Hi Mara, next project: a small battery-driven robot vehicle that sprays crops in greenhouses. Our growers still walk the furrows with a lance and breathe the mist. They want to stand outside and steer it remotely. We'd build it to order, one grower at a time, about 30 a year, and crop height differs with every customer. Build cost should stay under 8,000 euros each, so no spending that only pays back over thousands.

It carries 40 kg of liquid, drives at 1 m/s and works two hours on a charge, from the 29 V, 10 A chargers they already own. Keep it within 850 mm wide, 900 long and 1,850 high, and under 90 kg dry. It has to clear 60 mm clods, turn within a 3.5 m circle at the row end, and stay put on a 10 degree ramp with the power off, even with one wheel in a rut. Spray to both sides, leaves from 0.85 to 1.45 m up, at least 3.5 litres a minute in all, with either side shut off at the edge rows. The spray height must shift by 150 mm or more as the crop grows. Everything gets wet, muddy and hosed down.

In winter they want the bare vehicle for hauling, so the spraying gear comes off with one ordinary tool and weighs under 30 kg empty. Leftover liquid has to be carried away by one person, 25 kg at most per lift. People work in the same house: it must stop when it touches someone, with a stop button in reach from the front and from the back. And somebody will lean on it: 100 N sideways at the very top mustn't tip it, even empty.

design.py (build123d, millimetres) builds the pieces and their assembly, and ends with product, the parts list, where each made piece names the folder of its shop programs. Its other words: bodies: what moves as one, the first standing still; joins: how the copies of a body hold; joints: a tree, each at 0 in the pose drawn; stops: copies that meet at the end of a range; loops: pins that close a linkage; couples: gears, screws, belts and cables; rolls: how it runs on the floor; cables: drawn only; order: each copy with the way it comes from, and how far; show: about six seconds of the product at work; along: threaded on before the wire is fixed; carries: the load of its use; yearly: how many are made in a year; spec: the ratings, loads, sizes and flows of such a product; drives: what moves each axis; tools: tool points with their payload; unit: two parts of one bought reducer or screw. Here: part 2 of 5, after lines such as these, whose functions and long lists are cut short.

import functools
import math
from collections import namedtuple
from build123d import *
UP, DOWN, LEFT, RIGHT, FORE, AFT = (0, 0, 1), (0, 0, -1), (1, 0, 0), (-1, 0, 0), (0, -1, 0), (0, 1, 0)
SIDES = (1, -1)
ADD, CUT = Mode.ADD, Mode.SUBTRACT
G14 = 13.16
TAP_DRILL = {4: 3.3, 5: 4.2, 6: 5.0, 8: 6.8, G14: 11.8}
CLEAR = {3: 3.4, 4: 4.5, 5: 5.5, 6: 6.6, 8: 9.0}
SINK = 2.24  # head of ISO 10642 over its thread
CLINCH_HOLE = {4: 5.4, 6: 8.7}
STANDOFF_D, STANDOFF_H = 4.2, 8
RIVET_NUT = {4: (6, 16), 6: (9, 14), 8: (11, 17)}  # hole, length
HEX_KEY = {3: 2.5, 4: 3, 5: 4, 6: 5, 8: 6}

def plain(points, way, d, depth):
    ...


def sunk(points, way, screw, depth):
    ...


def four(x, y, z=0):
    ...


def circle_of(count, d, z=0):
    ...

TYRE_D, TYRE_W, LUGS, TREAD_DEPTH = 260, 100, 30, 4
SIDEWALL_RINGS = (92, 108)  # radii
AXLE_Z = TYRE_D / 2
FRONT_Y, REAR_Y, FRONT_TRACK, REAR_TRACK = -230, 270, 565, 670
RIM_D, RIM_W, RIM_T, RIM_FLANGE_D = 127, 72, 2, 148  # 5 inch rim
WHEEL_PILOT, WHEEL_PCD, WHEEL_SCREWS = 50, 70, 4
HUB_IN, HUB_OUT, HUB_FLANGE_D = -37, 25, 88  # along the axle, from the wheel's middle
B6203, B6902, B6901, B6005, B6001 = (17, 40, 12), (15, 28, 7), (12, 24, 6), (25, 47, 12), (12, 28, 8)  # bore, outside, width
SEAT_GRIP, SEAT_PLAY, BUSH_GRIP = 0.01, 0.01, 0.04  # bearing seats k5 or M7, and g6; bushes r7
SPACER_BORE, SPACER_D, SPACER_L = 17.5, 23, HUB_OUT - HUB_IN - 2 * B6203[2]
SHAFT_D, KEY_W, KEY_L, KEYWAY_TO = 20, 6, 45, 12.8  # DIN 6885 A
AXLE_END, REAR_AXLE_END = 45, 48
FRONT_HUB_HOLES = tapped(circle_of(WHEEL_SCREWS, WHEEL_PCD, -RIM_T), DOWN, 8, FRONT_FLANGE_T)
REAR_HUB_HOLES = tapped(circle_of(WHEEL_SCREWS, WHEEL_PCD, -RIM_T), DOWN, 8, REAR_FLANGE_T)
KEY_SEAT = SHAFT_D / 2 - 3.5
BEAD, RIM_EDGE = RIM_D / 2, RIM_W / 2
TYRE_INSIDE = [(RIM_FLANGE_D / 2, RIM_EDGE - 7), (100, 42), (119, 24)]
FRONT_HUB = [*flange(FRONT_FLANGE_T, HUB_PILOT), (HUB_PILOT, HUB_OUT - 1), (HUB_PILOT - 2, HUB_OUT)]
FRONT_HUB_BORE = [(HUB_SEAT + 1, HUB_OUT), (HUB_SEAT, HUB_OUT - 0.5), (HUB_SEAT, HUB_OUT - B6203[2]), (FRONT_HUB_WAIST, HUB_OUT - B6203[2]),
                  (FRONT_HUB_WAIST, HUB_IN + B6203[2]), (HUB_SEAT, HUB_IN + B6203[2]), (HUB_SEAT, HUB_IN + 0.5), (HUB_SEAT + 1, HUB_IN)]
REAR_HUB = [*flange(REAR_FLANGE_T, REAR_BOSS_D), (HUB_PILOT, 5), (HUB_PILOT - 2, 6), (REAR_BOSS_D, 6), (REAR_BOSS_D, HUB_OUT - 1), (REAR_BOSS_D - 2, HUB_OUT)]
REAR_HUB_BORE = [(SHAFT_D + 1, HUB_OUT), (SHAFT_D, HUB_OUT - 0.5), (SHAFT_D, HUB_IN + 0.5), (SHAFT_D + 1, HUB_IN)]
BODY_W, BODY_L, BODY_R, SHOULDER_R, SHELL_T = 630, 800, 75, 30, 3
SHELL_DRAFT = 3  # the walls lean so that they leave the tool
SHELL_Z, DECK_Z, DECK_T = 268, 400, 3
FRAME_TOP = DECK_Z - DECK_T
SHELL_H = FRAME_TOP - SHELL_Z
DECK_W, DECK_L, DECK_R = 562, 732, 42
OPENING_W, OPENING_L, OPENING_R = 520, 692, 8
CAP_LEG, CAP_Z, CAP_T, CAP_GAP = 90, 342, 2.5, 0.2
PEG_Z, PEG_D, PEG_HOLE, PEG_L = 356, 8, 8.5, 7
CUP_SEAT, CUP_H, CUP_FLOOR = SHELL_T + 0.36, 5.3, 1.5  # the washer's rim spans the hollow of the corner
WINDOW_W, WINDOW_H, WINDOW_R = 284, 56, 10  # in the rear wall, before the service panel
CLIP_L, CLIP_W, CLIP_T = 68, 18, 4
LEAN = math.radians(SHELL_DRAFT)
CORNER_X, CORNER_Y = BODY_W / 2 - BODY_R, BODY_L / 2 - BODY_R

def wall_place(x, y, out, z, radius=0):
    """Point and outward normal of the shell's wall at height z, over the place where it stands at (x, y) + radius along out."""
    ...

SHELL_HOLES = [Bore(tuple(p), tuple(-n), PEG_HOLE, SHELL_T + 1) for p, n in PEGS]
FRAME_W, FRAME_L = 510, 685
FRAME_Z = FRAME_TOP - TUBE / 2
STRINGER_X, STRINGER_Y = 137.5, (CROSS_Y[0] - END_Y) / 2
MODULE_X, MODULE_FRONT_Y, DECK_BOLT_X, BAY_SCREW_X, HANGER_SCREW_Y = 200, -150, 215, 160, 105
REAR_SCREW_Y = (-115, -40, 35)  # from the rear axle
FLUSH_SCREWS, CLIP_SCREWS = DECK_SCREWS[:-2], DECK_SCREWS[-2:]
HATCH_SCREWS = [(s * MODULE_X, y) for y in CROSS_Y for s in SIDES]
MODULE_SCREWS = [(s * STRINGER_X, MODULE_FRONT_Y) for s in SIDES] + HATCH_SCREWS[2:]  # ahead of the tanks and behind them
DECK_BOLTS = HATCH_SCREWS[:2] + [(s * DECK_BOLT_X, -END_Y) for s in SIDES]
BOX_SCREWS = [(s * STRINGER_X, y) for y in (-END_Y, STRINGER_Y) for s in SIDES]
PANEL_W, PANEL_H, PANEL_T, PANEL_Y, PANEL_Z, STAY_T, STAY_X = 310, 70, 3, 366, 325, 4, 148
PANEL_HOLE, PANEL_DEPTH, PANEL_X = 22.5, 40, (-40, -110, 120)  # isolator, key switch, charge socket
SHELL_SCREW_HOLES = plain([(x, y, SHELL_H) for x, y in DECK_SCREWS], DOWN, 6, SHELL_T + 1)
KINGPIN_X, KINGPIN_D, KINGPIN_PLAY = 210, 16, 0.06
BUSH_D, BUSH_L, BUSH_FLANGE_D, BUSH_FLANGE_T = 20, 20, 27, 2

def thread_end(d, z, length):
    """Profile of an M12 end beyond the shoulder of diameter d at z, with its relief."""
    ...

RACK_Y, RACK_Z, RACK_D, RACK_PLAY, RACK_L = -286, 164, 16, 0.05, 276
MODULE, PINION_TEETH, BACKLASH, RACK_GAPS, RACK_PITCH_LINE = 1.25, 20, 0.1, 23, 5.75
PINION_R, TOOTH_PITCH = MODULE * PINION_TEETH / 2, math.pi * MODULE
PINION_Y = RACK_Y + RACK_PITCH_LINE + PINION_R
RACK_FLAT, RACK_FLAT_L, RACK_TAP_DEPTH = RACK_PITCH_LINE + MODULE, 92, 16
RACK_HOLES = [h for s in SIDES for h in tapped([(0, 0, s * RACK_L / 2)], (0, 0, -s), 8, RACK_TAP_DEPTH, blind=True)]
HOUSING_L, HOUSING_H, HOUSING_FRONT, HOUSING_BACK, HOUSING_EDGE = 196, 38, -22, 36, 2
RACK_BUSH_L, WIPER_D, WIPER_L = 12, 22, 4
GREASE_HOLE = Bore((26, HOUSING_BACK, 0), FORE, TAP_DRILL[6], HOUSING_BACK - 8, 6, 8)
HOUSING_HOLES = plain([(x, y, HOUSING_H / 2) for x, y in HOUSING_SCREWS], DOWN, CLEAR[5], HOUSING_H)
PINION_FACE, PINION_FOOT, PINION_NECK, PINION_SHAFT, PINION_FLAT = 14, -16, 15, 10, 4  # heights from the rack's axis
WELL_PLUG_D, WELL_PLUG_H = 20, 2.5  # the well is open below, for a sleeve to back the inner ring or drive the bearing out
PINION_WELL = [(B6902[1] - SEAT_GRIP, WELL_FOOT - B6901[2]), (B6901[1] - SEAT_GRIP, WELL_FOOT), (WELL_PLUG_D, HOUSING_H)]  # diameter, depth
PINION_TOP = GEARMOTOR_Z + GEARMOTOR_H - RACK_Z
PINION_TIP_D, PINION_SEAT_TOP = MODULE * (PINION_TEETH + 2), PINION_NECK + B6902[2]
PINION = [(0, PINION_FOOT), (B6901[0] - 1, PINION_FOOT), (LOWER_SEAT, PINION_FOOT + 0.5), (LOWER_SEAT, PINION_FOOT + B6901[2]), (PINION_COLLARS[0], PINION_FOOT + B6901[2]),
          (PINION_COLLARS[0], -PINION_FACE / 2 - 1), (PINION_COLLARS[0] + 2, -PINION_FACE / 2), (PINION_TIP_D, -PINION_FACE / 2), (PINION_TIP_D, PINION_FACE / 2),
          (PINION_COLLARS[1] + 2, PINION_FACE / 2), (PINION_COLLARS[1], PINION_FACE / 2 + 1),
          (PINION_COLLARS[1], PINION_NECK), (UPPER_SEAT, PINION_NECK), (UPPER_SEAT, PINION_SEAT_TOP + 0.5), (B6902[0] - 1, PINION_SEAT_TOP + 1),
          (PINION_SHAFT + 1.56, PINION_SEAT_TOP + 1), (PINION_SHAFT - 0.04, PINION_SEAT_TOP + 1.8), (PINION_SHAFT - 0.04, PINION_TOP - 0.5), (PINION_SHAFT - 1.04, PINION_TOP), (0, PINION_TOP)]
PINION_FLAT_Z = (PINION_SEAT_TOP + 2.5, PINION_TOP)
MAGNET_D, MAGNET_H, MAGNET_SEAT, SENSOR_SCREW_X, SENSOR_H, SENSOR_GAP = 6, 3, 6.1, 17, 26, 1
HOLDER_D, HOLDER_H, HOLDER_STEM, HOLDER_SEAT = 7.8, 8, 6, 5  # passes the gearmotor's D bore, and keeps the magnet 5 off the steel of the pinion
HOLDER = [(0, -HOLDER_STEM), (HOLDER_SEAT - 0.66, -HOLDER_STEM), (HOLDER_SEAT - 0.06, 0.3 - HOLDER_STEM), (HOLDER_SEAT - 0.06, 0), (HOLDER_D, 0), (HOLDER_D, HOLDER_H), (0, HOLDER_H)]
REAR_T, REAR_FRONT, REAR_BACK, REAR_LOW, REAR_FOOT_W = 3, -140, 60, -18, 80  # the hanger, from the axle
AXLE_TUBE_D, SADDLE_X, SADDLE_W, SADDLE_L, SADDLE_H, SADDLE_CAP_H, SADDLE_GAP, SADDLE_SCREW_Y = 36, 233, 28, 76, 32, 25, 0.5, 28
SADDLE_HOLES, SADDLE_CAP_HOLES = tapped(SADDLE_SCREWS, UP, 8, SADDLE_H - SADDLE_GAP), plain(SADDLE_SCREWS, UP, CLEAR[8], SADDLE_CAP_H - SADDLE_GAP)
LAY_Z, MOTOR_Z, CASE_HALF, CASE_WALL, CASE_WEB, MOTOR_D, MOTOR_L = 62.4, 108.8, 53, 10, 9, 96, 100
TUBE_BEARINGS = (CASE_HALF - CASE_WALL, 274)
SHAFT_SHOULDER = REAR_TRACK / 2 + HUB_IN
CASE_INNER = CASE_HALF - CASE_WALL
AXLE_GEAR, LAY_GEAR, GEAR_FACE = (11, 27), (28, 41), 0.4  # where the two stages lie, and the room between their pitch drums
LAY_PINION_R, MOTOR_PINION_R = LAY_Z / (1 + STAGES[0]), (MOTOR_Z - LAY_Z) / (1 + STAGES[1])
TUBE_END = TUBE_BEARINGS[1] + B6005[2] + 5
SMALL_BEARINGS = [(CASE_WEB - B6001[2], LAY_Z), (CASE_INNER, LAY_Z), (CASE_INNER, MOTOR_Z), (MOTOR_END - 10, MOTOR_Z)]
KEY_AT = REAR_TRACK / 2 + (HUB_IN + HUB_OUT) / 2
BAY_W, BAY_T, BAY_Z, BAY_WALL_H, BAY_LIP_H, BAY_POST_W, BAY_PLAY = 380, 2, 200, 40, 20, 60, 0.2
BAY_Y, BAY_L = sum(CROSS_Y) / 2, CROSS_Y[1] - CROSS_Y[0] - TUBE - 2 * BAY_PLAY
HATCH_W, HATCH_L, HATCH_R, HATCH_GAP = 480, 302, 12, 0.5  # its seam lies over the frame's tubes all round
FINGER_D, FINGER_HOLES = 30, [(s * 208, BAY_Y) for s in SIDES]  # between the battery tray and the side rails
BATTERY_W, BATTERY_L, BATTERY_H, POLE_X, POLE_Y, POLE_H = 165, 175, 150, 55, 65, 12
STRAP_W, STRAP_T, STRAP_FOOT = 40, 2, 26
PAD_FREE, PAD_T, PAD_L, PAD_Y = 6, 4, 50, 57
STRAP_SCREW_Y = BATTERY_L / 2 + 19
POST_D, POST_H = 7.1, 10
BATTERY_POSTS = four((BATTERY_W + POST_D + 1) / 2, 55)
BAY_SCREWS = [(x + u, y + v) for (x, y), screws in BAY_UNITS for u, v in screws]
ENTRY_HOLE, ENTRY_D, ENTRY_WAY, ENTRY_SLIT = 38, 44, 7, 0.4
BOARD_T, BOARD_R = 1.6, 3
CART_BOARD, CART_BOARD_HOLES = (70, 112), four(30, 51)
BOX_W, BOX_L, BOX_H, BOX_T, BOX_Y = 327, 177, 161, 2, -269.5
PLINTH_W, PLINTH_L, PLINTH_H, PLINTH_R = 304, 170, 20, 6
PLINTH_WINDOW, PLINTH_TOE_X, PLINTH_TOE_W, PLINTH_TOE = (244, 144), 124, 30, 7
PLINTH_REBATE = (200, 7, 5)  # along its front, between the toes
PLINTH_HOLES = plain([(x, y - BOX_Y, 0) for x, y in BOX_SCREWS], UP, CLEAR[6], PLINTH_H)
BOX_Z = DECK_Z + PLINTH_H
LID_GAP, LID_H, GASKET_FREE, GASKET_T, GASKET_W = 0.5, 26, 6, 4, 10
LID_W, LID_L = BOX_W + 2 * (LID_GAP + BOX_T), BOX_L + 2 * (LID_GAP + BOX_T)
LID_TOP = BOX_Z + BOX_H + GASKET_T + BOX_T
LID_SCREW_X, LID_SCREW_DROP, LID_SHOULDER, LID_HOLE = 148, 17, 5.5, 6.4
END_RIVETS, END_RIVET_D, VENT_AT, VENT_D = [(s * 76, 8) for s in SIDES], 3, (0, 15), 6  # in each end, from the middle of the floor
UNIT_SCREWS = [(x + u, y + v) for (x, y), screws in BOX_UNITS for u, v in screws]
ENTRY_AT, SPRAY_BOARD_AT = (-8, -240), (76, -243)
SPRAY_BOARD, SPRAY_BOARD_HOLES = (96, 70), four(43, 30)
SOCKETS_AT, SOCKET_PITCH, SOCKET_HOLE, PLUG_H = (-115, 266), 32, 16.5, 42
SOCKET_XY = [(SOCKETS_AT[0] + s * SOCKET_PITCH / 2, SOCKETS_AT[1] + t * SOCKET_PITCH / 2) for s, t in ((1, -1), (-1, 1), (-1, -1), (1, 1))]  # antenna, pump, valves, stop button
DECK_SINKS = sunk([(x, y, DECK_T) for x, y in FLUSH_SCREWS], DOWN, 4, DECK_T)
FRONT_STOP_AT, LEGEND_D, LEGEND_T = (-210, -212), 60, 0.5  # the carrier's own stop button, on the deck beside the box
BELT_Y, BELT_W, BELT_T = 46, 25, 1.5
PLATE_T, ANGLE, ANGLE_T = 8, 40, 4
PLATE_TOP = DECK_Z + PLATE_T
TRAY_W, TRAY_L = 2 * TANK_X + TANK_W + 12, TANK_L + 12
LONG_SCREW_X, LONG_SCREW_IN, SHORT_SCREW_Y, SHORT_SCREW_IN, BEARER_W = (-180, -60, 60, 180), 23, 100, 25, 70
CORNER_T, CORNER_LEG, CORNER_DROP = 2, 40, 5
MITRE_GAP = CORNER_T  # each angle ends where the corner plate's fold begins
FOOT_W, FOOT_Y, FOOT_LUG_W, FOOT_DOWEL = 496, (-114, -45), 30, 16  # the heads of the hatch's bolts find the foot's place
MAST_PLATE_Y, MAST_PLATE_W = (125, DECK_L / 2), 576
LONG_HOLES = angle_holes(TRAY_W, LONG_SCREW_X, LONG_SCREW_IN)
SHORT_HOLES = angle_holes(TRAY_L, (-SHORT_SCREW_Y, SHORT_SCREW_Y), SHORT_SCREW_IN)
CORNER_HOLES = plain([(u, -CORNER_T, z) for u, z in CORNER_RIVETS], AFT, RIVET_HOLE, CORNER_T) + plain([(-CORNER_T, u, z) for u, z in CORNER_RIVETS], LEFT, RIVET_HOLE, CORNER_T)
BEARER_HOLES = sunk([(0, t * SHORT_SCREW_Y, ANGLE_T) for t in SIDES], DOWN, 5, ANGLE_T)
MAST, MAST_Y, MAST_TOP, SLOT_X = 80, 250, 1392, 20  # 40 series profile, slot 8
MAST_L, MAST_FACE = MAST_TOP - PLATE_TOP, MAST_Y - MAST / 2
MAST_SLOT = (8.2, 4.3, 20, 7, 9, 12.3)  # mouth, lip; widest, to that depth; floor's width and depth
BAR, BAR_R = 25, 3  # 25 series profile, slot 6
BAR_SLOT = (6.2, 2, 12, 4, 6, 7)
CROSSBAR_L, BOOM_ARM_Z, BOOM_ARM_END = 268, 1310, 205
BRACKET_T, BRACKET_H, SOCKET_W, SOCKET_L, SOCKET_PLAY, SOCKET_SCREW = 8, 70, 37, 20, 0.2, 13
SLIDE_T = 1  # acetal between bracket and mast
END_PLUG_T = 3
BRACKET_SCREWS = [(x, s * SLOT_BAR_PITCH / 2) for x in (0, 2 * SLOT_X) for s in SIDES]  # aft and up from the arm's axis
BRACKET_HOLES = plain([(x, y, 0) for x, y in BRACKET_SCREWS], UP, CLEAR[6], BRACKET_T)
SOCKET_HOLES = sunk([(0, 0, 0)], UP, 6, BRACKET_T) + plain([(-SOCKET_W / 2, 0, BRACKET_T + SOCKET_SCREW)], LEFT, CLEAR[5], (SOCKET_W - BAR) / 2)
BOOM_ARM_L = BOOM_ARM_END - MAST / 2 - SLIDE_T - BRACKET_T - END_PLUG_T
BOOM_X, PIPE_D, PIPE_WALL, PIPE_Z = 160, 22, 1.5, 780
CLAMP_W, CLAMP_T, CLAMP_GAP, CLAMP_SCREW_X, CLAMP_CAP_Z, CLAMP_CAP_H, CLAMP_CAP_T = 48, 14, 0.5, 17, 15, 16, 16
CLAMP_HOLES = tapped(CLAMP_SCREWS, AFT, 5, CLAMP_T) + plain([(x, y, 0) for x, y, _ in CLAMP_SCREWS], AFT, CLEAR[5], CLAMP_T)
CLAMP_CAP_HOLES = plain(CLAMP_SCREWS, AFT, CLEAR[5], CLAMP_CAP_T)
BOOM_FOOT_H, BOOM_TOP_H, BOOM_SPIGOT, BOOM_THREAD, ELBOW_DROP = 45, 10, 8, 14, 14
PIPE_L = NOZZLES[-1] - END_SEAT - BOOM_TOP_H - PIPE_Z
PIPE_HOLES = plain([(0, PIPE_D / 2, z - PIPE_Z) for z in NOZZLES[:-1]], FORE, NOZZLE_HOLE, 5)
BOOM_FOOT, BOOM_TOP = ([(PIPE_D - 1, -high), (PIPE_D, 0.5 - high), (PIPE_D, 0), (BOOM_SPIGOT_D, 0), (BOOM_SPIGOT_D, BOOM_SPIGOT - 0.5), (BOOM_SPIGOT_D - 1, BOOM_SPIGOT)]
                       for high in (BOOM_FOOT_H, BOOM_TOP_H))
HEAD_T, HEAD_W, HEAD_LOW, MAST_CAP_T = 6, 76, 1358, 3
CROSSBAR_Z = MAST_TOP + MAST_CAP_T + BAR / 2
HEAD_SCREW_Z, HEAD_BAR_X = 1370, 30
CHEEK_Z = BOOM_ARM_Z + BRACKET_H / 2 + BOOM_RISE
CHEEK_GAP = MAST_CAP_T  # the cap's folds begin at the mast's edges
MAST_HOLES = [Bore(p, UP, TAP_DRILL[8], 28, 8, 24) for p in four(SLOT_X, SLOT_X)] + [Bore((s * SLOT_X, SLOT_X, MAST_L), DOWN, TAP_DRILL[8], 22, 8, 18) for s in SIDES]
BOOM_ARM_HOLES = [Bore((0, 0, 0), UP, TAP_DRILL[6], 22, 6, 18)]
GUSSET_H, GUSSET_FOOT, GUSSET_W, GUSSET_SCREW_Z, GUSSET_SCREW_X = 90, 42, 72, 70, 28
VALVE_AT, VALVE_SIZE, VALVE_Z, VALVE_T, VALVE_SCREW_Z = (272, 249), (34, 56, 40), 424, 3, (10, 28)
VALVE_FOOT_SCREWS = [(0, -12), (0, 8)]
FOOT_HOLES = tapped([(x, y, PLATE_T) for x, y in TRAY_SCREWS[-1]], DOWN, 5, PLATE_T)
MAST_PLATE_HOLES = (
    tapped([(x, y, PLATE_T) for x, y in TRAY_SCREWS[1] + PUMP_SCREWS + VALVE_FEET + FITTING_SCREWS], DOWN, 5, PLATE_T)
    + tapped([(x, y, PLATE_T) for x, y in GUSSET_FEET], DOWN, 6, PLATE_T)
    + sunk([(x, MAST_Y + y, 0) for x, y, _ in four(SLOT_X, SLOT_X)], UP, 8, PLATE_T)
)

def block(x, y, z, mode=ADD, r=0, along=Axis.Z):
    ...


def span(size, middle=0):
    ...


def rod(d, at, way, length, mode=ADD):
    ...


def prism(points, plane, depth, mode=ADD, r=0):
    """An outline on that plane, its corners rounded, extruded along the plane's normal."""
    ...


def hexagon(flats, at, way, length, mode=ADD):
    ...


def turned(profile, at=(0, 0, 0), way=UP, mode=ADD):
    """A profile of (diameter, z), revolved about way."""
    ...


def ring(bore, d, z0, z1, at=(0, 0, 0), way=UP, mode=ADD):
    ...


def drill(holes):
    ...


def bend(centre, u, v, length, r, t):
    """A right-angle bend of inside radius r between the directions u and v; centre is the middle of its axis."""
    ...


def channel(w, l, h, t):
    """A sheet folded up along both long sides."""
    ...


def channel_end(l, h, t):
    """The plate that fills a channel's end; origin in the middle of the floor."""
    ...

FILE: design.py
def make_front_hub():
    with BuildPart() as hub:
        turned(FRONT_HUB + FRONT_HUB_BORE)
        drill(FRONT_HUB_HOLES)
    return hub.part


def make_hub_spacer():
    with BuildPart() as spacer:
        ring(SPACER_BORE, SPACER_D, 0, SPACER_L)
    return spacer.part


def make_rack_housing():
    """Origin in the middle of the rack's bore."""
    pinion = (0, PINION_Y - RACK_Y, HOUSING_H / 2)
    with BuildPart() as housing:
        block(span(HOUSING_L), (HOUSING_FRONT, HOUSING_BACK), span(HOUSING_H))
        chamfer(housing.edges().filter_by(Axis.X), HOUSING_EDGE)
        rod(BUSH_D, (HOUSING_L / 2, 0, 0), RIGHT, HOUSING_L, CUT)
        for s in SIDES:
            turned([(0, 0), (WIPER_D + 1, 0), (WIPER_D, 0.5), (WIPER_D, WIPER_L), (0, WIPER_L)], (s * HOUSING_L / 2, 0, 0), (-s, 0, 0), CUT)
        turned([(0, 0), (PINION_WELL[0][0] + 1, 0), *[p for (d, z), (_, top) in zip(PINION_WELL, [(0, 0.5), *PINION_WELL]) for p in ((d, top), (d, z))], (0, PINION_WELL[-1][1])], pinion, DOWN, CUT)
        drill([*HOUSING_HOLES, GREASE_HOLE])
    return housing.part


def make_rack():
    """Along z, its teeth towards +x."""
    slope, root, top = math.tan(math.radians(20)), RACK_PITCH_LINE - 1.25 * MODULE, RACK_D / 2
    half = lambda x: TOOTH_PITCH / 4 + (x - RACK_PITCH_LINE) * slope
    with BuildPart() as rack:
        Cylinder((RACK_D - RACK_PLAY) / 2, RACK_L)
        chamfer(rack.edges().filter_by(GeomType.CIRCLE), 1)
        block((RACK_FLAT, top), span(RACK_D), span(RACK_FLAT_L), CUT)
        with BuildSketch(Plane.XZ):
            with GridLocations(0, TOOTH_PITCH, 1, RACK_GAPS):
                Polygon((root, -half(root)), (top, -half(top)), (top, half(top)), (root, half(root)), align=None)
        extrude(amount=RACK_D, both=True, mode=CUT)
        drill(RACK_HOLES)
    return rack.part


def make_pinion():
    """Involute teeth of 20 degrees on their own shaft; origin level with the rack's axis."""
    involute = lambda a: math.tan(a) - a
    base, root = PINION_R * math.cos(math.radians(20)), PINION_R - 1.25 * MODULE
    half_gap = lambda r: (TOOTH_PITCH / 2 + BACKLASH) / (2 * PINION_R) + involute(math.acos(base / max(r, base))) - involute(math.radians(20))
    polar = lambda r, s: (r * math.cos(half_gap(r)), s * r * math.sin(half_gap(r)))
    radii = [base + k * (PINION_TIP_D / 2 + 0.3 - base) / 5 for k in range(6)]
    with BuildPart() as pinion:
        turned(PINION)
        with BuildSketch(mode=Mode.PRIVATE) as gap:
            with BuildLine():
                for s in SIDES:
                    Spline(*[polar(r, s) for r in radii])
                Polyline(polar(base, 1), polar(root, 1), polar(root, -1), polar(base, -1))
                Line(polar(radii[-1], 1), polar(radii[-1], -1))
            make_face()
        with BuildSketch():
            with PolarLocations(0, PINION_TEETH, start_angle=180 / PINION_TEETH):
                add(gap.sketch)
        extrude(amount=PINION_FACE / 2, both=True, mode=CUT)
        block((PINION_FLAT, PINION_SHAFT), span(PINION_SHAFT), PINION_FLAT_Z, CUT)
        rod(HOLDER_SEAT, (0, 0, PINION_TOP), DOWN, HOLDER_STEM + 1, CUT)
    return pinion.part


def make_magnet_holder():
    """Origin on the pinion's end."""
    with BuildPart() as holder:
        turned(HOLDER)
        rod(MAGNET_SEAT, (0, 0, HOLDER_H), DOWN, MAGNET_H, CUT)
    return holder.part


# ================================================================ rear axle


def make_left_rear_hanger():
    """Origin on the axle, at the web's inner face. The front flange keeps stones off the motor."""
    t, top, flange_top = REAR_T, FRAME_TOP - 1 - AXLE_Z, 230
    front, back, foot, half = REAR_FRONT + 2 * t, REAR_BACK - 2 * t, SADDLE_H + 2 * t, REAR_FOOT_W / 2
    web = [(front, REAR_LOW), (-half - 4, REAR_LOW), (-half - 4, foot + 4), (-half, foot + 4), (-half, foot), (half, foot), (half, foot + 4), (back, foot + 15), (back, top), (front, top)]
    with BuildPart() as hanger:
        prism(web, Plane.YZ, t)
        for y, way, low, reach in ((front, -1, REAR_LOW, 60), (back, 1, foot + 15, 44)):
            bend((-t, y, (low + flange_top) / 2), LEFT, (0, way, 0), flange_top - low, t, t)
            block((-reach, -t), (y + way * t, y + way * 2 * t), (low, flange_top))
        bend((-t, 0, foot), LEFT, DOWN, REAR_FOOT_W, t, t)
        block((-40, -t), span(REAR_FOOT_W), (SADDLE_H, SADDLE_H + t))
        block((0, t), (-105, 25), (145, 220), CUT, 15, Axis.X)
        drill(plain([(t, y, FRAME_Z - AXLE_Z) for y in REAR_SCREW_Y], RIGHT, CLEAR[8], t))
        drill(plain([(SADDLE_X - FRAME_W / 2, s * SADDLE_SCREW_Y, SADDLE_H) for s in SIDES], UP, CLEAR[8], t))
    return hanger.part


def make_right_rear_hanger():
    with BuildPart() as hanger:
        mirror(make_left_rear_hanger(), about=Plane.YZ)
    return hanger.part


def saddle_half(high, holes):
    """Half of a split clamp; origin on the axle."""
    with BuildPart() as saddle:
        with BuildSketch(Plane.YZ):
            with Locations((0, SADDLE_GAP)):
                Rectangle(SADDLE_L, high - SADDLE_GAP, align=(Align.CENTER, Align.MIN))
            Circle(AXLE_TUBE_D / 2, mode=CUT)
        extrude(amount=SADDLE_W / 2, both=True)
        drill(holes)
    return saddle.part


def make_axle_saddle():
    """Tapped through, for the cap from below and the hanger from above."""
    return saddle_half(SADDLE_H, SADDLE_HOLES)


def make_saddle_cap():
    return saddle_half(SADDLE_CAP_H, SADDLE_CAP_HOLES)


def make_rear_hub():
    with BuildPart() as hub:
        turned(REAR_HUB + REAR_HUB_BORE)
        block((0, KEYWAY_TO), span(KEY_W), (HUB_IN, HUB_OUT), CUT)
        drill(REAR_HUB_HOLES)
    return hub.part


# ================================================================ battery bay


def make_battery_tray():
    """Hangs by four posts between the cross members; origin under the middle of its floor."""
    t, top, half = BAY_T, FRAME_TOP - 2 - BAY_Z, BAY_W / 2 - 3 * BAY_T
    post = half - BAY_POST_W
    wall = [(-half, 2 * t), (half, 2 * t), (half, top), (post, top), (post, BAY_WALL_H + 20), (post - 20, BAY_WALL_H), (20 - post, BAY_WALL_H), (-post, BAY_WALL_H + 20), (-post, top), (-half, top)]
    with BuildPart() as tray:
        block(span(BAY_W - 4 * t), span(BAY_L - 4 * t), (0, t))
        for s in SIDES:
            bend((0, s * (BAY_L / 2 - 2 * t), 2 * t), DOWN, (0, s, 0), 2 * half, t, t)
            prism(wall, Plane.XZ.offset(-s * (BAY_L - t) / 2 - t / 2), t)
            bend((s * (BAY_W / 2 - 2 * t), 0, 2 * t), DOWN, (s, 0, 0), BAY_L - 6 * t, t, t)
            block((s * (BAY_W / 2 - t), s * BAY_W / 2), span(BAY_L - 6 * t), (2 * t, BAY_LIP_H))
            drill(plain([(k * BAY_SCREW_X, s * BAY_L / 2, FRAME_Z - BAY_Z) for k in SIDES], (0, -s, 0), CLEAR[6], t))
        drill(plain([(x, y - BAY_Y, 0) for x, y in BAY_SCREWS], UP, CLINCH_HOLE[4], t))
        drill(plain([(0, s * STRAP_SCREW_Y, 0) for s in SIDES], UP, CLINCH_HOLE[6], t))
        drill(plain(BATTERY_POSTS, UP, POST_D, t))
        drill(plain(four(60, BAY_L / 2 - 16), UP, 8, t))  # drains
    return tray.part


def make_battery_strap():
    t, inner, high = STRAP_T, BATTERY_L / 2 + 0.5, BATTERY_H + PAD_T
    with BuildPart() as strap:
        block(span(STRAP_W), span(2 * (inner - t)), (high, high + t))
        for s in SIDES:
            bend((0, s * (inner - t), high - t), UP, (0, s, 0), STRAP_W, t, t)
            block(span(STRAP_W), (s * inner, s * (inner + t)), (2 * t, high - t))
            bend((0, s * (inner + 2 * t), 2 * t), DOWN, (0, -s, 0), STRAP_W, t, t)
            block(span(STRAP_W), (s * (inner + 2 * t), s * (inner + t + STRAP_FOOT)), (0, t))
            rod(CLEAR[6], (0, s * STRAP_SCREW_Y, 0), UP, t, CUT)
    return strap.part


def make_battery_pad():
    """Sponge, which the strap squeezes by a third."""
    with BuildPart() as pad:
        with BuildSketch():
            RectangleRounded(STRAP_W, PAD_L, 4)
        extrude(amount=PAD_FREE)
    return pad.part


def circuit_board(size, holes):
    with BuildPart() as board:
        with BuildSketch():
            RectangleRounded(*size, BOARD_R)
            with Locations(*holes):
                Circle(1.6, mode=CUT)
        extrude(amount=BOARD_T)
    return board.part


def make_cart_board():
    return circuit_board(CART_BOARD, CART_BOARD_HOLES)


def make_spray_board():
    return circuit_board(SPRAY_BOARD, SPRAY_BOARD_HOLES)


# ================================================================ shell and deck


@functools.cache
def body_form(grow=0.0, below=0.0):
    """The shell's outer form, grown all round; origin in the middle of its lower edge."""
    out = grow / math.cos(LEAN) + below * math.tan(LEAN)
    with BuildPart() as form:
        with BuildSketch(Plane.XY.offset(-below)):
            RectangleRounded(BODY_W + 2 * out, BODY_L + 2 * out, BODY_R + out)
        extrude(amount=below + SHELL_H + grow, taper=SHELL_DRAFT)
        fillet(form.edges().group_by(Axis.Z)[-1], SHOULDER_R + grow)
    return form.part


def make_shell():
    with BuildPart() as shell:
        add(body_form())
        add(body_form(-SHELL_T, 1), mode=CUT)
        with BuildSketch(Plane.XY.offset(SHELL_H)):
            RectangleRounded(OPENING_W, OPENING_L, OPENING_R)
        extrude(amount=-SHELL_T - 1, mode=CUT)
        block(span(WINDOW_W), (PANEL_Y, BODY_L / 2), span(WINDOW_H, PANEL_Z - SHELL_Z), CUT, WINDOW_R, Axis.Y)
        drill(SHELL_HOLES + SHELL_SCREW_HOLES)
    return shell.part


def make_corner_cap():
    """Alike on all four corners; origin under the middle of the corner's radius."""
    corner = Pos(-CORNER_X, -CORNER_Y)
    point, normal = wall_place(0, 0, (1, 1), PEG_Z, BODY_R)
    with BuildPart() as cap:
        add(corner * body_form(CAP_GAP + CAP_T))
        with BuildSketch(Plane.XY.offset(CAP_Z - SHELL_Z)):
            with Locations((BODY_R - CAP_LEG, BODY_R - CAP_LEG)):
                Rectangle(2 * CAP_LEG, 2 * CAP_LEG, align=Align.MIN)
            with Locations((-CORNER_X, -CORNER_Y)):
                RectangleRounded(DECK_W + 1, DECK_L + 1, DECK_R + 0.5, mode=CUT)
        extrude(amount=SHELL_H, mode=Mode.INTERSECT)
        add(corner * body_form(CAP_GAP), mode=CUT)
        rod(PEG_D, point + normal, -normal, 1 + PEG_L)
        rod(2.3, point - normal * PEG_L, normal, PEG_L + 1.5, CUT)
    return cap.part


def make_deck():
    with BuildPart() as deck:
        with BuildSketch():
            RectangleRounded(DECK_W, DECK_L, DECK_R)
            with Locations((0, BAY_Y)):
                RectangleRounded(HATCH_W + 2 * HATCH_GAP, HATCH_L + 2 * HATCH_GAP, HATCH_R + HATCH_GAP, mode=CUT)
            for places, d in ((BOX_SCREWS, CLEAR[6]), (MODULE_SCREWS[:2] + DECK_BOLTS[2:], CLEAR[8]), (CLIP_SCREWS, CLEAR[4]), ([ENTRY_AT], ENTRY_HOLE), (SOCKET_XY, SOCKET_HOLE), ([FRONT_STOP_AT], PANEL_HOLE)):
                with Locations(*places):
                    Circle(d / 2, mode=CUT)
        extrude(amount=DECK_T)
        drill(DECK_SINKS)
    return deck.part


def make_hatch():
    """Over battery and controller, held by two bolts and the sprayer's rear screws; origin as the deck's"""
    with BuildPart() as hatch:
        with BuildSketch():
            with Locations((0, BAY_Y)):
                RectangleRounded(HATCH_W, HATCH_L, HATCH_R)
            with Locations(*FINGER_HOLES):
                Circle(FINGER_D / 2, mode=CUT)
            with Locations(*HATCH_SCREWS):
                Circle(CLEAR[8] / 2, mode=CUT)
        extrude(amount=DECK_T)
    return hatch.part

def make_deck_clip():
    """Guards the deck's front edge beside the box."""
    with BuildPart() as clip:
        with BuildSketch():
            RectangleRounded(CLIP_L, CLIP_W, 5)
        extrude(amount=CLIP_T)
        fillet(clip.edges().group_by(Axis.Z)[-1], 2)
        drill(sunk([(0, 0, CLIP_T)], DOWN, 4, CLIP_T))
    return clip.part


# ================================================================ black box


def make_plinth():
    with BuildPart() as plinth:
        with BuildSketch() as outline:
            Rectangle(PLINTH_W, PLINTH_L)
            with Locations(*[(s * PLINTH_TOE_X, -PLINTH_L / 2) for s in SIDES]):
                Trapezoid(PLINTH_TOE_W + PLINTH_TOE, PLINTH_TOE, 55, rotation=180, align=(Align.CENTER, Align.MIN))
            fillet(outline.vertices(), 5)
            RectangleRounded(*PLINTH_WINDOW, PLINTH_R, mode=CUT)
        extrude(amount=PLINTH_H)
        length, wide, deep = PLINTH_REBATE
        block(span(length), span(2 * wide, -PLINTH_L / 2), (PLINTH_H - deep, PLINTH_H), CUT, PLINTH_R)
        drill(PLINTH_HOLES)
    return plinth.part


def make_box():
    """Floor, front and back; its ends, like the lid's, are welded in all round and dressed flush."""
    floor = lambda places, d: plain([(x, y - BOX_Y, 0) for x, y in places], UP, d, BOX_T)
    with BuildPart() as box:
        channel(BOX_W, BOX_L, BOX_H, BOX_T)
        drill(floor(BOX_SCREWS, CLEAR[6]) + floor(UNIT_SCREWS, CLINCH_HOLE[4]) + floor([ENTRY_AT], ENTRY_HOLE))
        drill(floor([(SPRAY_BOARD_AT[0] + x, SPRAY_BOARD_AT[1] + y) for x, y, _ in SPRAY_BOARD_HOLES], STANDOFF_D))
        for t in SIDES:
            drill(plain([(s * LID_SCREW_X, t * BOX_L / 2, LID_TOP - LID_SCREW_DROP - BOX_Z) for s in SIDES], (0, -t, 0), RIVET_NUT[4][0], BOX_T))
    return box.part


def make_box_end():
    with BuildPart() as end:
        channel_end(BOX_L, BOX_H, BOX_T)
        drill(plain([(x, y, 0) for x, y in END_RIVETS], UP, END_RIVET_D + 0.1, BOX_T) + plain([(*VENT_AT, 0)], UP, VENT_D, BOX_T))
    return end.part


def make_box_lid():
    """Drawn on its back. The gasket lifts it against the screws' shoulders."""
    with BuildPart() as lid:
        channel(LID_W, LID_L, LID_H, BOX_T)
        for t in SIDES:
            drill(plain([(s * LID_SCREW_X, t * LID_L / 2, LID_SCREW_DROP - (LID_HOLE - LID_SHOULDER) / 2) for s in SIDES], (0, -t, 0), LID_HOLE, BOX_T))
    return lid.part


def make_lid_end():
    with BuildPart() as end:
        channel_end(LID_L, LID_H, BOX_T)
    return end.part


def make_lid_gasket():
    """Closed-cell sponge, which the box's rim squeezes by a third. It fills the lid, whose skirt locates it, and covers the whole rim wherever the lid floats."""
    with BuildPart() as gasket:
        with BuildSketch():
            RectangleRounded(LID_W - 2 * BOX_T, LID_L - 2 * BOX_T, 0.5)
            RectangleRounded(BOX_W - 2 * GASKET_W, BOX_L - 2 * GASKET_W, 4, mode=CUT)
        extrude(amount=GASKET_FREE)
    return gasket.part


# ================================================================ tank tray


def tray_angle(side, holes):
    """Along x with its heel on the axis, mitred at both ends."""
    half = side / 2 - MITRE_GAP
    with BuildPart() as angle:
        prism([(0, 0), (ANGLE, 0), (ANGLE, ANGLE_T), (ANGLE_T, ANGLE_T), (ANGLE_T, ANGLE), (0, ANGLE)], Plane.YZ.offset(-half), 2 * half)
        prism([(-half, 0), (half, 0), (half - ANGLE, ANGLE), (ANGLE - half, ANGLE)], Plane.XY, ANGLE, Mode.INTERSECT)
        drill(holes)
    return angle.part


def make_long_angle():
    return tray_angle(TRAY_W, LONG_HOLES)


def make_short_angle():
    return tray_angle(TRAY_L, SHORT_HOLES)


def make_corner_plate():
    """Origin at the tray's lower corner."""
    t, z = CORNER_T, (-CORNER_DROP, ANGLE)
    with BuildPart() as plate:
        bend((t, t, sum(z) / 2), RIGHT, FORE, z[1] - z[0], t, t)
        block((t, CORNER_LEG), (-t, 0), z)
        block((-t, 0), (t, CORNER_LEG), z)
        drill(CORNER_HOLES)
    return plate.part


def make_bearer():
    """Carries the tanks' inner edges; both straps pass through its slot."""
    with BuildPart() as bearer:
        with BuildSketch():
            RectangleRounded(BEARER_W, TRAY_L - 2 * ANGLE - 1, 3)
            with Locations((0, BELT_Y)):
                RectangleRounded(14, BELT_W + 5, 3, mode=CUT)
        extrude(amount=ANGLE_T)
        drill(BEARER_HOLES)
    return bearer.part


def make_front_foot():
    """Its lugs reach out from under the tanks; origin on the deck, under the robot's middle."""
    (front, back), (inner, outer), tip = FOOT_Y, span(FOOT_LUG_W, STRINGER_X), MODULE_FRONT_Y - FOOT_LUG_W / 2
    half = [(inner, front), (inner, tip), (outer, tip), (outer, front), (FOOT_W / 2, front), (FOOT_W / 2, back)]
    with BuildPart() as foot:
        with BuildSketch() as outline:
            Polygon(*half, *[(-x, y) for x, y in half[::-1]], align=None)
            fillet(outline.vertices(), 6)
            with Locations(*[(s * 100, back - 24) for s in SIDES]):
                SlotOverall(130, 26, mode=CUT)
            for places, d in ((MODULE_SCREWS[:2], CLEAR[8]), (HATCH_SCREWS[:2], FOOT_DOWEL)):
                with Locations(*places):
                    Circle(d / 2, mode=CUT)
        extrude(amount=PLATE_T)
        drill(FOOT_HOLES)
    return foot.part


def make_mast_plate():
    """Carries the tray's rear, the mast, the pump and the valves; origin as the front foot's."""
    front, back = MAST_PLATE_Y
    notch = TRAY_W / 2 - CORNER_LEG - 5  # for the corner plate
    half = [(FOOT_W / 2, front), (FOOT_W / 2, MAST_FACE - 13), (notch, MAST_FACE - 13), (notch, MAST_FACE + 2), (MAST_PLATE_W / 2, MAST_FACE + 2), (MAST_PLATE_W / 2, MAST_Y + SLOT_X), (DECK_W / 2, MAST_Y + 2 * SLOT_X), (DECK_W / 2, back)]
    with BuildPart() as plate:
        with BuildSketch() as outline:
            Polygon(*half, *[(-x, y) for x, y in half[::-1]], align=None)
            fillet(outline.vertices().filter_by(lambda v: v.Y < back - 1), 6)
            fillet(outline.vertices().group_by(Axis.Y)[-1], DECK_R)
            with Locations(SOCKETS_AT):
                RectangleRounded(2 * SOCKET_PITCH, 2 * SOCKET_PITCH, 10, mode=CUT)
            with Locations(*[(s * 120, front + 28) for s in SIDES]):
                SlotOverall(170, 30, mode=CUT)
            with Locations(*MODULE_SCREWS[2:]):
                Circle(CLEAR[8] / 2, mode=CUT)
        extrude(amount=PLATE_T)
        drill(MAST_PLATE_HOLES)
    return plate.part


def make_valve_bracket():
    """Origin on the mast plate, under the valve's middle."""
    t, w, face, top = VALVE_T, VALVE_SIZE[0] - 2, -VALVE_SIZE[1] / 2, VALVE_Z - PLATE_TOP + VALVE_SIZE[2]
    with BuildPart() as bracket:
        block(span(w), (face + t, 18), (0, t))
        bend((0, face + t, 2 * t), DOWN, FORE, w, t, t)
        block(span(w), (face - t, face), (2 * t, top))
        fillet(bracket.edges().filter_by(Axis.Y).group_by(Axis.Z)[-1], 4)
        drill(plain([(x, y, 0) for x, y in VALVE_FOOT_SCREWS], UP, CLEAR[5], t))
        drill(plain([(0, face, VALVE_Z - PLATE_TOP + z) for z in VALVE_SCREW_Z], FORE, CLEAR[5], t))
    return bracket.part


# ================================================================ mast and booms


def slot_outline(slot, face, across=0):
    """A T-slot in the face that looks towards +x."""
    mouth, lip, wide, wide_to, floor, deep = slot
    half = [(0, mouth), (lip, mouth), (lip, wide), (wide_to, wide), (deep, floor)]
    return [(face - depth, across + w / 2) for depth, w in half] + [(face - depth, across - w / 2) for depth, w in half[::-1]]


@functools.cache
def mast_section():
    with BuildSketch() as section:
        RectangleRounded(MAST, MAST, 4)
        Circle(21.5, mode=CUT)
        with PolarLocations(0, 4):
            for s in SIDES:
                Polygon(*slot_outline(MAST_SLOT, MAST / 2, s * SLOT_X), align=None, mode=CUT)
            Polygon((0, -11), (25, -11), (31, -7.5), (37.5, -7.5), (37.5, 7.5), (31, 7.5), (25, 11), (0, 11), align=None, mode=CUT)
        with Locations(*four(SLOT_X, SLOT_X)):
            Circle(TAP_DRILL[8] / 2, mode=CUT)
        with Locations(*four(MAST / 2 - 5.2, MAST / 2 - 5.2)):
            Rectangle(5, 5, mode=CUT)
    return section.sketch


@functools.cache
def bar_section():
    with BuildSketch() as section:
        RectangleRounded(BAR, BAR, BAR_R)
        with PolarLocations(0, 4):
            Polygon(*slot_outline(BAR_SLOT, BAR / 2), align=None, mode=CUT)
        Circle(TAP_DRILL[6] / 2, mode=CUT)
    return section.sketch


def make_mast():
    with BuildPart() as mast:
        extrude(mast_section(), MAST_L)
        drill(MAST_HOLES)
    return mast.part


def make_crossbar():
    """The handle by which the sprayer is lifted."""
    with BuildPart() as bar:
        extrude(bar_section(), CROSSBAR_L / 2, both=True)
    return bar.part


def make_boom_arm():
    with BuildPart() as arm:
        extrude(bar_section(), BOOM_ARM_L)
        drill(BOOM_ARM_HOLES)
    return arm.part


def make_mast_gusset():
    """Origin at the foot of the mast's side."""
    t = ANGLE_T
    with BuildPart() as gusset:
        block((0, t), span(GUSSET_W), (2 * t, GUSSET_H))
        bend((2 * t, 0, 2 * t), RIGHT, DOWN, GUSSET_W, t, t)
        block((2 * t, GUSSET_FOOT), span(GUSSET_W), (0, t))
        fillet(gusset.edges().filter_by(Axis.X).group_by(Axis.Z)[-1] + gusset.edges().filter_by(Axis.Z).group_by(Axis.X)[-1], 8)
        drill(plain([(0, s * SLOT_X, GUSSET_SCREW_Z) for s in SIDES], LEFT, CLEAR[6], t) + plain([(GUSSET_SCREW_X, s * SLOT_X, 0) for s in SIDES], UP, CLEAR[6], t))
    return gusset.part


def make_mast_cap():
    """Closes the mast; its cheeks stop the arms on their way up."""
    t, inner = MAST_CAP_T, MAST / 2 + CHEEK_GAP
    with BuildPart() as cap:
        block(span(2 * (inner - t)), span(MAST), (0, t))
        for s in SIDES:
            bend((s * (inner - t), 0, -t), UP, (s, 0, 0), MAST, t, t)
            block((s * inner, s * (inner + t)), span(MAST), (CHEEK_Z - MAST_TOP, -t))
            rod(CLEAR[8], (s * SLOT_X, SLOT_X, 0), UP, t, CUT)
    return cap.part


def make_head_plate():
    """Joins the crossbar to the mast; origin at the middle of its lower edge."""
    with BuildPart() as plate:
        with BuildSketch():
            RectangleRounded(HEAD_W, CROSSBAR_Z + BAR / 2 - HEAD_LOW, 2, align=(Align.CENTER, Align.MIN))
            with Locations(*[(s * SLOT_X, HEAD_SCREW_Z - HEAD_LOW) for s in SIDES]):
                Circle(CLEAR[6] / 2, mode=CUT)
            with Locations(*[(s * HEAD_BAR_X, CROSSBAR_Z - HEAD_LOW) for s in SIDES]):
                Circle(CLEAR[5] / 2, mode=CUT)
        extrude(amount=HEAD_T)
    return plate.part


def make_arm_bracket():
    """Origin on its back, on the arm's axis; x runs aft along the mast's side."""
    with BuildPart() as bracket:
        with BuildSketch():
            with Locations((SLOT_X, 0)):
                Rectangle(MAST, BRACKET_H)
        extrude(amount=BRACKET_T)
        with BuildSketch(Plane.XY.offset(BRACKET_T)):
            RectangleRounded(SOCKET_W, SOCKET_W, 5)
            RectangleRounded(BAR + SOCKET_PLAY, BAR + SOCKET_PLAY, BAR_R + SOCKET_PLAY / 2, mode=CUT)
        extrude(amount=SOCKET_L)
        drill(BRACKET_HOLES + SOCKET_HOLES)
    return bracket.part


def make_slide_pad():
    """Lets a loosened boom slide without cocking; it lies as the bracket does."""
    with BuildPart() as pad:
        with BuildSketch():
            with Locations((SLOT_X, 0)):
                Rectangle(MAST, BRACKET_H)
            with Locations(*BRACKET_SCREWS):
                Circle(CLEAR[6] / 2, mode=CUT)
        extrude(amount=SLIDE_T)
    return pad.part


def clamp_half(low, thick, holes):
    """Half of a split clamp; origin on the pipe's axis, level with the arm's."""
    with BuildPart() as clamp:
        with BuildSketch(Plane.XY.offset(low)):
            with Locations((0, CLAMP_GAP)):
                Rectangle(CLAMP_W, thick, align=(Align.CENTER, Align.MIN))
            Circle(PIPE_D / 2, mode=CUT)
        extrude(amount=CLAMP_CAP_Z + CLAMP_CAP_H / 2 - low)
        drill(holes)
    return clamp.part


def make_pipe_clamp():
    return clamp_half(-BAR / 2, CLAMP_T, CLAMP_HOLES)


def make_clamp_cap():
    return clamp_half(CLAMP_CAP_Z - CLAMP_CAP_H / 2, CLAMP_CAP_T, CLAMP_CAP_HOLES)


def make_boom_pipe():
    with BuildPart() as pipe:
        ring(PIPE_D - 2 * PIPE_WALL, PIPE_D, 0, PIPE_L)
        drill(PIPE_HOLES)
    return pipe.part


def make_boom_foot():
    """Welded into the pipe; tapped G1/4 for the hose elbow."""
    end = BOOM_THREAD - BOOM_FOOT_H
    with BuildPart() as foot:
        turned([*BOOM_FOOT, (TAP_DRILL[G14], BOOM_SPIGOT), (TAP_DRILL[G14], end), (G14, end), (G14, -BOOM_FOOT_H)])
    return foot.part


def make_boom_top():
    """Welded into the pipe; tapped G1/4 for the end nozzle."""
    with BuildPart() as top:
        turned([*BOOM_TOP, (G14, BOOM_SPIGOT), (G14, -BOOM_TOP_H)])
    return top.part


# ================================================================ standard parts


def shank(d, length):
    tip = min(0.12 * d, 0.6)
    return [(0, -length), (d - 2 * tip, -length), (d, tip - length)]


@functools.cache
def make_cap_screw(d, length):
    """ISO 4762"""
    head = {3: 5.5, 4: 7, 5: 8.5, 6: 10, 8: 13}[d]
    with BuildPart() as screw:
        turned([*shank(d, length), (d, 0), (head, 0), (head, 0.9 * d), (0.9 * head, d), (0, d)])
        hexagon(HEX_KEY[d], (0, 0, d), DOWN, 0.55 * d, CUT)
    return screw.part


@functools.cache
def make_button_screw(d, length):
    """ISO 7380"""
    head, high = {4: 7.6, 5: 9.5, 6: 10.5, 8: 14}[d], 0.55 * d
    with BuildPart() as screw:
        turned([*shank(d, length), (d, 0), (head, 0), (head, 0.15 * high), (0.9 * head, 0.4 * high), (0.7 * head, 0.78 * high), (0.4 * head, high), (0, high)])
        hexagon(0.6 * d, (0, 0, high), DOWN, 0.6 * high, CUT)
    return screw.part


@functools.cache
def make_sunk_screw(d, length):
    """ISO 10642"""
    head = round(SINK * d, 1)
    with BuildPart() as screw:
        turned([*shank(d, length), (d, (d - head) / 2), (head, 0), (0, 0)])
        hexagon(0.62 * d, (0, 0, 0), DOWN, 0.44 * d, CUT)
    return screw.part


def make_tapping_screw():
    with BuildPart() as screw:
        turned([(0, -9.5), (0.6, -9.5), (2.9, -7.2), (2.9, 0), (5.5, 0), (5.5, 1.4), (3.7, 2.4), (0, 2.4)])
    return screw.part


def make_shoulder_screw():
    """DIN 923, M4 x 3; origin at the shoulder's foot."""
    with BuildPart() as screw:
        turned([*shank(4, 6), (4, 0), (LID_SHOULDER, 0), (LID_SHOULDER, 3), (8.5, 3), (8.5, 4.8), (7.3, 5.4), (0, 5.4)])
        block(span(9), span(1.2), (4.2, 5.4), CUT)
    return screw.part


def make_thumb_screw():
    """The same shoulder under a knurled head, for the lid's back, where the tanks leave no room for a driver"""
    with BuildPart() as screw:
        turned([*shank(4, 6), (4, 0), (LID_SHOULDER, 0), (LID_SHOULDER, 3), (8.5, 3), (8.5, 6), (16, 6), (16, 10), (15, 10.5), (0, 10.5)])
    return screw.part


def make_locknut(d):
    """ISO 7040"""
    flats, hex_h, high = {8: (13, 6.8, 9.2), 12: (18, 10.8, 14.4)}[d]
    with BuildPart() as nut:
        hexagon(flats, (0, 0, 0), UP, hex_h)
        turned([(0, hex_h), (0.94 * flats, hex_h), (0.94 * flats, high - 1.2), (0.8 * flats, high), (0, high)])
        rod(d, (0, 0, 0), UP, high, CUT)
    return nut.part


@functools.cache
def make_thin_nut(d, flats, high):
    with BuildPart() as nut:
        hexagon(flats, (0, 0, 0), UP, high)
        rod(d, (0, 0, 0), UP, high, CUT)
    return nut.part


@functools.cache
def make_washer(bore, d, t):
    with BuildPart() as washer:
        ring(bore, d, 0, t)
    return washer.part


@functools.cache
def make_clinch_nut(d):
    body, high = {4: (7.9, 2), 6: (11, 4)}[d]
    with BuildPart() as nut:
        turned([(d, -0.9), (CLINCH_HOLE[d], -0.9), (CLINCH_HOLE[d], 0), (body, 0), (body, high), (d, high)])
    return nut.part


@functools.cache
def make_rivet_nut(d, closed=False):
    """Flush head at z = 0; the bulge that setting raises behind the wall is left undrawn"""
    hole, length = RIVET_NUT[d]
    with BuildPart() as nut:
        rod(hole, (0, 0, 0), DOWN, length)
        rod(d, (0, 0, 0), DOWN, length - 2 * closed, CUT)
    return nut.part


@functools.cache
def make_slot_nut(d, length, holes=(0,)):
    """Its face bears under the lips at z = 0; the slot runs along x."""
    half = {6: [(7.8, 2), (7.8, 0), (16, 0), (16, -3), (9, -6.5)], 5: [(5.8, 1.2), (5.8, 0), (11, 0), (11, -2), (6.4, -4.2)]}[d]
    with BuildPart() as nut:
        prism([(w / 2, z) for w, z in half] + [(-w / 2, z) for w, z in half[::-1]], Plane.YZ.offset(-length / 2), length)
        drill(plain([(x, 0, 3) for x in holes], DOWN, d, 10))
    return nut.part


@functools.cache
def make_bearing_ring(size, outer):
    """Sealed on both sides; balls and seals are left undrawn"""
    bore, d, width = size
    race = bore + 0.32 * (d - bore)
    with BuildPart() as bearing:
        ring(*((race + 0.2, d) if outer else (bore, race)), 0, width)
    return bearing.part


@functools.cache
def make_bush(flanged):
    """Sintered bronze, ISO 2795, 16 x 20; the flange stands on z = 0."""
    with BuildPart() as bush:
        ring(KINGPIN_D, BUSH_D + BUSH_GRIP, -(BUSH_L if flanged else RACK_BUSH_L), 0)
        if flanged:
            ring(KINGPIN_D, BUSH_FLANGE_D, 0, BUSH_FLANGE_T)
    return bush.part


def make_wiper():
    """Its lip looks outward, at z = 0."""
    lip = RACK_D - RACK_PLAY
    with BuildPart() as wiper:
        turned([(lip, 0), (WIPER_D + BUSH_GRIP, 0), (WIPER_D + BUSH_GRIP, -WIPER_L), (lip + 1.5, -WIPER_L), (lip, -1)])
    return wiper.part


def make_well_plug():
    with BuildPart() as plug:
        rod(WELL_PLUG_D + BUSH_GRIP, (0, 0, 0), UP, WELL_PLUG_H)
    return plug.part


def make_grease_nipple():
    """DIN 71412 A, M6 x 1"""
    with BuildPart() as nipple:
        turned([*shank(6, 5.5), (6, 3), (4.5, 3), (4.5, 5.5), (6.5, 7), (6.5, 8.5), (4, 10), (0, 10)])
        hexagon(7, (0, 0, 0), UP, 3)
    return nipple.part


def make_key():
    with BuildPart() as key:
        with BuildSketch(Plane.YZ.offset(KEY_SEAT)):
            SlotOverall(KEY_L, KEY_W, rotation=90)
        extrude(amount=KEY_W)
    return key.part


def make_cup_washer():
    """Its rim bears on the shell, round the cap's peg."""
    with BuildPart() as washer:
        turned([(PEG_HOLE, 0), (14, 0), (14, CUP_H), (3.2, CUP_H), (3.2, CUP_H - CUP_FLOOR), (PEG_HOLE, CUP_H - CUP_FLOOR)])
    return washer.part


def make_rivet(d, grip):
    """Round head, as set."""
    high, head = 0.6 * d, 1.75 * d
    with BuildPart() as rivet:
        with BuildSketch(Plane.XZ):
            with BuildLine():
                TangentArc((0, high), (head / 2, 0), tangent=(1, 0))
                Polyline((head / 2, 0), (d / 2, 0), (d / 2, -grip / 2), (0, -grip / 2), (0, high))
            make_face()
        revolve(axis=Axis.Z)
        mirror(about=Plane.XY.offset(-grip / 2))
    return rivet.part


def make_magnet():
    with BuildPart() as magnet:
        rod(MAGNET_D, (0, 0, 0), UP, MAGNET_H)
    return magnet.part


def make_end_plug(size, stem):
    """Plastic cap on the end of a profile, with a stem for its core."""
    with BuildPart() as plug:
        block(span(size), span(size), (0, END_PLUG_T), r=BAR_R)
        rod(stem, (0, 0, 0), DOWN, 10)
        rod(7, (0, 0, END_PLUG_T), DOWN, END_PLUG_T / 2, CUT)
    return plug.part


# ================================================================ wheels, origin in the middle, z outwards


def make_tyre():
    r, w = TYRE_D / 2, TYRE_W / 2
    with BuildPart() as tyre:
        with BuildSketch(Plane.XZ):
            with BuildLine():
                Polyline(TYRE_INSIDE[0], (BEAD, RIM_EDGE - 7), (BEAD, RIM_EDGE), (RIM_FLANGE_D / 2 + 3.5, RIM_EDGE), (RIM_FLANGE_D / 2 + 5, RIM_EDGE + 5))
                ThreePointArc((RIM_FLANGE_D / 2 + 5, RIM_EDGE + 5), (100, w), (r - 14, w - 3))
                ThreePointArc((r - 14, w - 3), (r - 7, w - 8), (r - 3, w - 16))
                TangentArc((r, 0), (r - 3, w - 16), tangent=(0, 1))
                ThreePointArc(*TYRE_INSIDE)
                Polyline(TYRE_INSIDE[-1], (TYRE_INSIDE[-1][0], 0), (r, 0))
            make_face()
            with Locations((r, 8), (r - 1.5, 24)):
                Rectangle(2 * TREAD_DEPTH, 3, mode=CUT)
            with Locations(*[(ring_r, w) for ring_r in SIDEWALL_RINGS]):
                Rectangle(1.5, 5, mode=CUT)
            mirror(about=Plane.XZ)
        revolve(axis=Axis.Z)
        with BuildSketch(Plane.XZ, mode=Mode.PRIVATE) as shoulder:
            Polygon((r - 5.5, 24), (r + 2, 24), (r + 2, w + 1), (r - 17, w + 1), (r - 10, w - 10), align=None)
        with BuildSketch(Plane.XZ, mode=Mode.PRIVATE) as crown:
            Polygon((r - TREAD_DEPTH, 8), (r + 2, 8), (r + 2, 24), (r - 5, 24), align=None)
        notches = [extrude(shoulder.sketch, 2.2, both=True, mode=Mode.PRIVATE), Rot(Z=180 / LUGS) * extrude(crown.sketch, 1.8, both=True, mode=Mode.PRIVATE)]
        with PolarLocations(0, LUGS):
            add(notches + [Rot(X=180, Z=180 / LUGS) * notch for notch in notches], mode=CUT)
    return tyre.part


def make_inner_tube():
    wall = 1.5
    with BuildPart() as inner:
        with BuildSketch(Plane.XZ) as section:
            with BuildLine():
                Polyline((TYRE_INSIDE[-1][0], 0), (BEAD, 0), (BEAD, RIM_EDGE - 7), TYRE_INSIDE[0])
                ThreePointArc(*TYRE_INSIDE)
                Line(TYRE_INSIDE[-1], (TYRE_INSIDE[-1][0], 0))
            make_face()
            mirror(about=Plane.XZ)
            offset(amount=-wall, kind=Kind.INTERSECTION, mode=CUT)
        revolve(axis=Axis.Z)
    return inner.part


def make_rim():
    well = RIM_D - 2 * RIM_T
    half = [(WHEEL_PILOT, RIM_T), (well - 24, RIM_T), (well - 8, RIM_T + 4), (well, RIM_T + 12), (well, RIM_EDGE - 1), (well + 6, RIM_EDGE + RIM_T), (RIM_FLANGE_D, RIM_EDGE + RIM_T), (RIM_FLANGE_D, RIM_EDGE), (RIM_D, RIM_EDGE)]
    with BuildPart() as rim:
        turned(half + [(d, -z) for d, z in half[::-1]])
        drill(plain(circle_of(WHEEL_SCREWS, WHEEL_PCD, RIM_T), DOWN, CLEAR[8], 2 * RIM_T))
        rod(7, (35, 35, 0), UP, 22)  # valve stem
    return rim.part


def make_bead_ring():
    with BuildPart() as bead:
        turned([(131, 0), (RIM_FLANGE_D + 5, 0), (RIM_FLANGE_D + 5, 3.5), (RIM_FLANGE_D + 1, 5.5), (135, 5.5), (131, 3.5)])
    return bead.part


# ================================================================ transaxle, origin on the axle's middle


def make_axle_case():
    with BuildPart() as case:
        for half, grow, mode in ((CASE_HALF, 5, ADD), (CASE_INNER, 0, CUT)):
            with BuildSketch(Plane.YZ):
                Circle(57 + grow)
                with Locations((0, MOTOR_Z / 2)):
                    SlotCenterToCenter(MOTOR_Z, MOTOR_D - 10 + 2 * grow, rotation=90)
            extrude(amount=half, both=True, mode=mode)
        block(span(2 * CASE_WEB), span(MOTOR_D - 8), (0, MOTOR_Z))  # the web between the two gear trains
        for way in (LEFT, RIGHT):
            near, far = TUBE_BEARINGS
            turned([(0, CASE_HALF), (60, CASE_HALF), (60, 62), (AXLE_TUBE_D, 76), (AXLE_TUBE_D, far - 4), (54, far - 4), (54, TUBE_END), (0, TUBE_END)], way=way)
            turned([(0, near), (B6005[1], near), (B6005[1], near + B6005[2]), (35, near + B6005[2]), (29, 70), (29, far - 1), (35, far - 1), (35, far), (B6005[1], far), (B6005[1], TUBE_END), (0, TUBE_END)], way=way, mode=CUT)
            for x, z in SMALL_BEARINGS[:3]:
                rod(B6001[1], (way[0] * x, 0, z), way, B6001[2], CUT)
                rod(20, (way[0] * (x - 0.5), 0, z), way, B6001[2] + 1, CUT)
            rod(20, (way[0] * CASE_INNER, 0, MOTOR_Z), way, CASE_WALL, CUT)
    return case.part


def make_half_shaft():
    """Origin on the axle's middle, z outwards."""
    seat = REAR_TRACK / 2 + HUB_OUT - 0.5
    with BuildPart() as shaft:
        turned([(0, AXLE_GEAR[0]), (B6005[0], AXLE_GEAR[0]), (B6005[0], SHAFT_SHOULDER), (SHAFT_D - 0.03, SHAFT_SHOULDER), (SHAFT_D - 0.03, seat - 0.5), *thread_end(SHAFT_D - 0.03, seat, REAR_AXLE_END - HUB_OUT + 0.5)])
        add(Pos(0, 0, KEY_AT) * make_key(), mode=CUT)
    return shaft.part


def make_axle_gear():
    """Splined on its half shaft; splines and all teeth are left undrawn"""
    with BuildPart() as gear:
        ring(B6005[0], 2 * (LAY_Z - LAY_PINION_R) - GEAR_FACE, *AXLE_GEAR)
        ring(B6005[0], 31, AXLE_GEAR[1], CASE_INNER)
    return gear.part


def make_lay_shaft():
    """Origin on its own axis in the case's middle, z outwards and x up, like the motor's, the brake's and the encoder's."""
    with BuildPart() as lay:
        rod(B6001[0], (0, 0, CASE_WEB - B6001[2]), UP, CASE_INNER - CASE_WEB + 2 * B6001[2])
        rod(2 * LAY_PINION_R - GEAR_FACE, (0, 0, CASE_WEB), UP, CASE_INNER - CASE_WEB)
        ring(B6001[0], 2 * (MOTOR_Z - LAY_Z - MOTOR_PINION_R) - GEAR_FACE, *LAY_GEAR)
    return lay.part
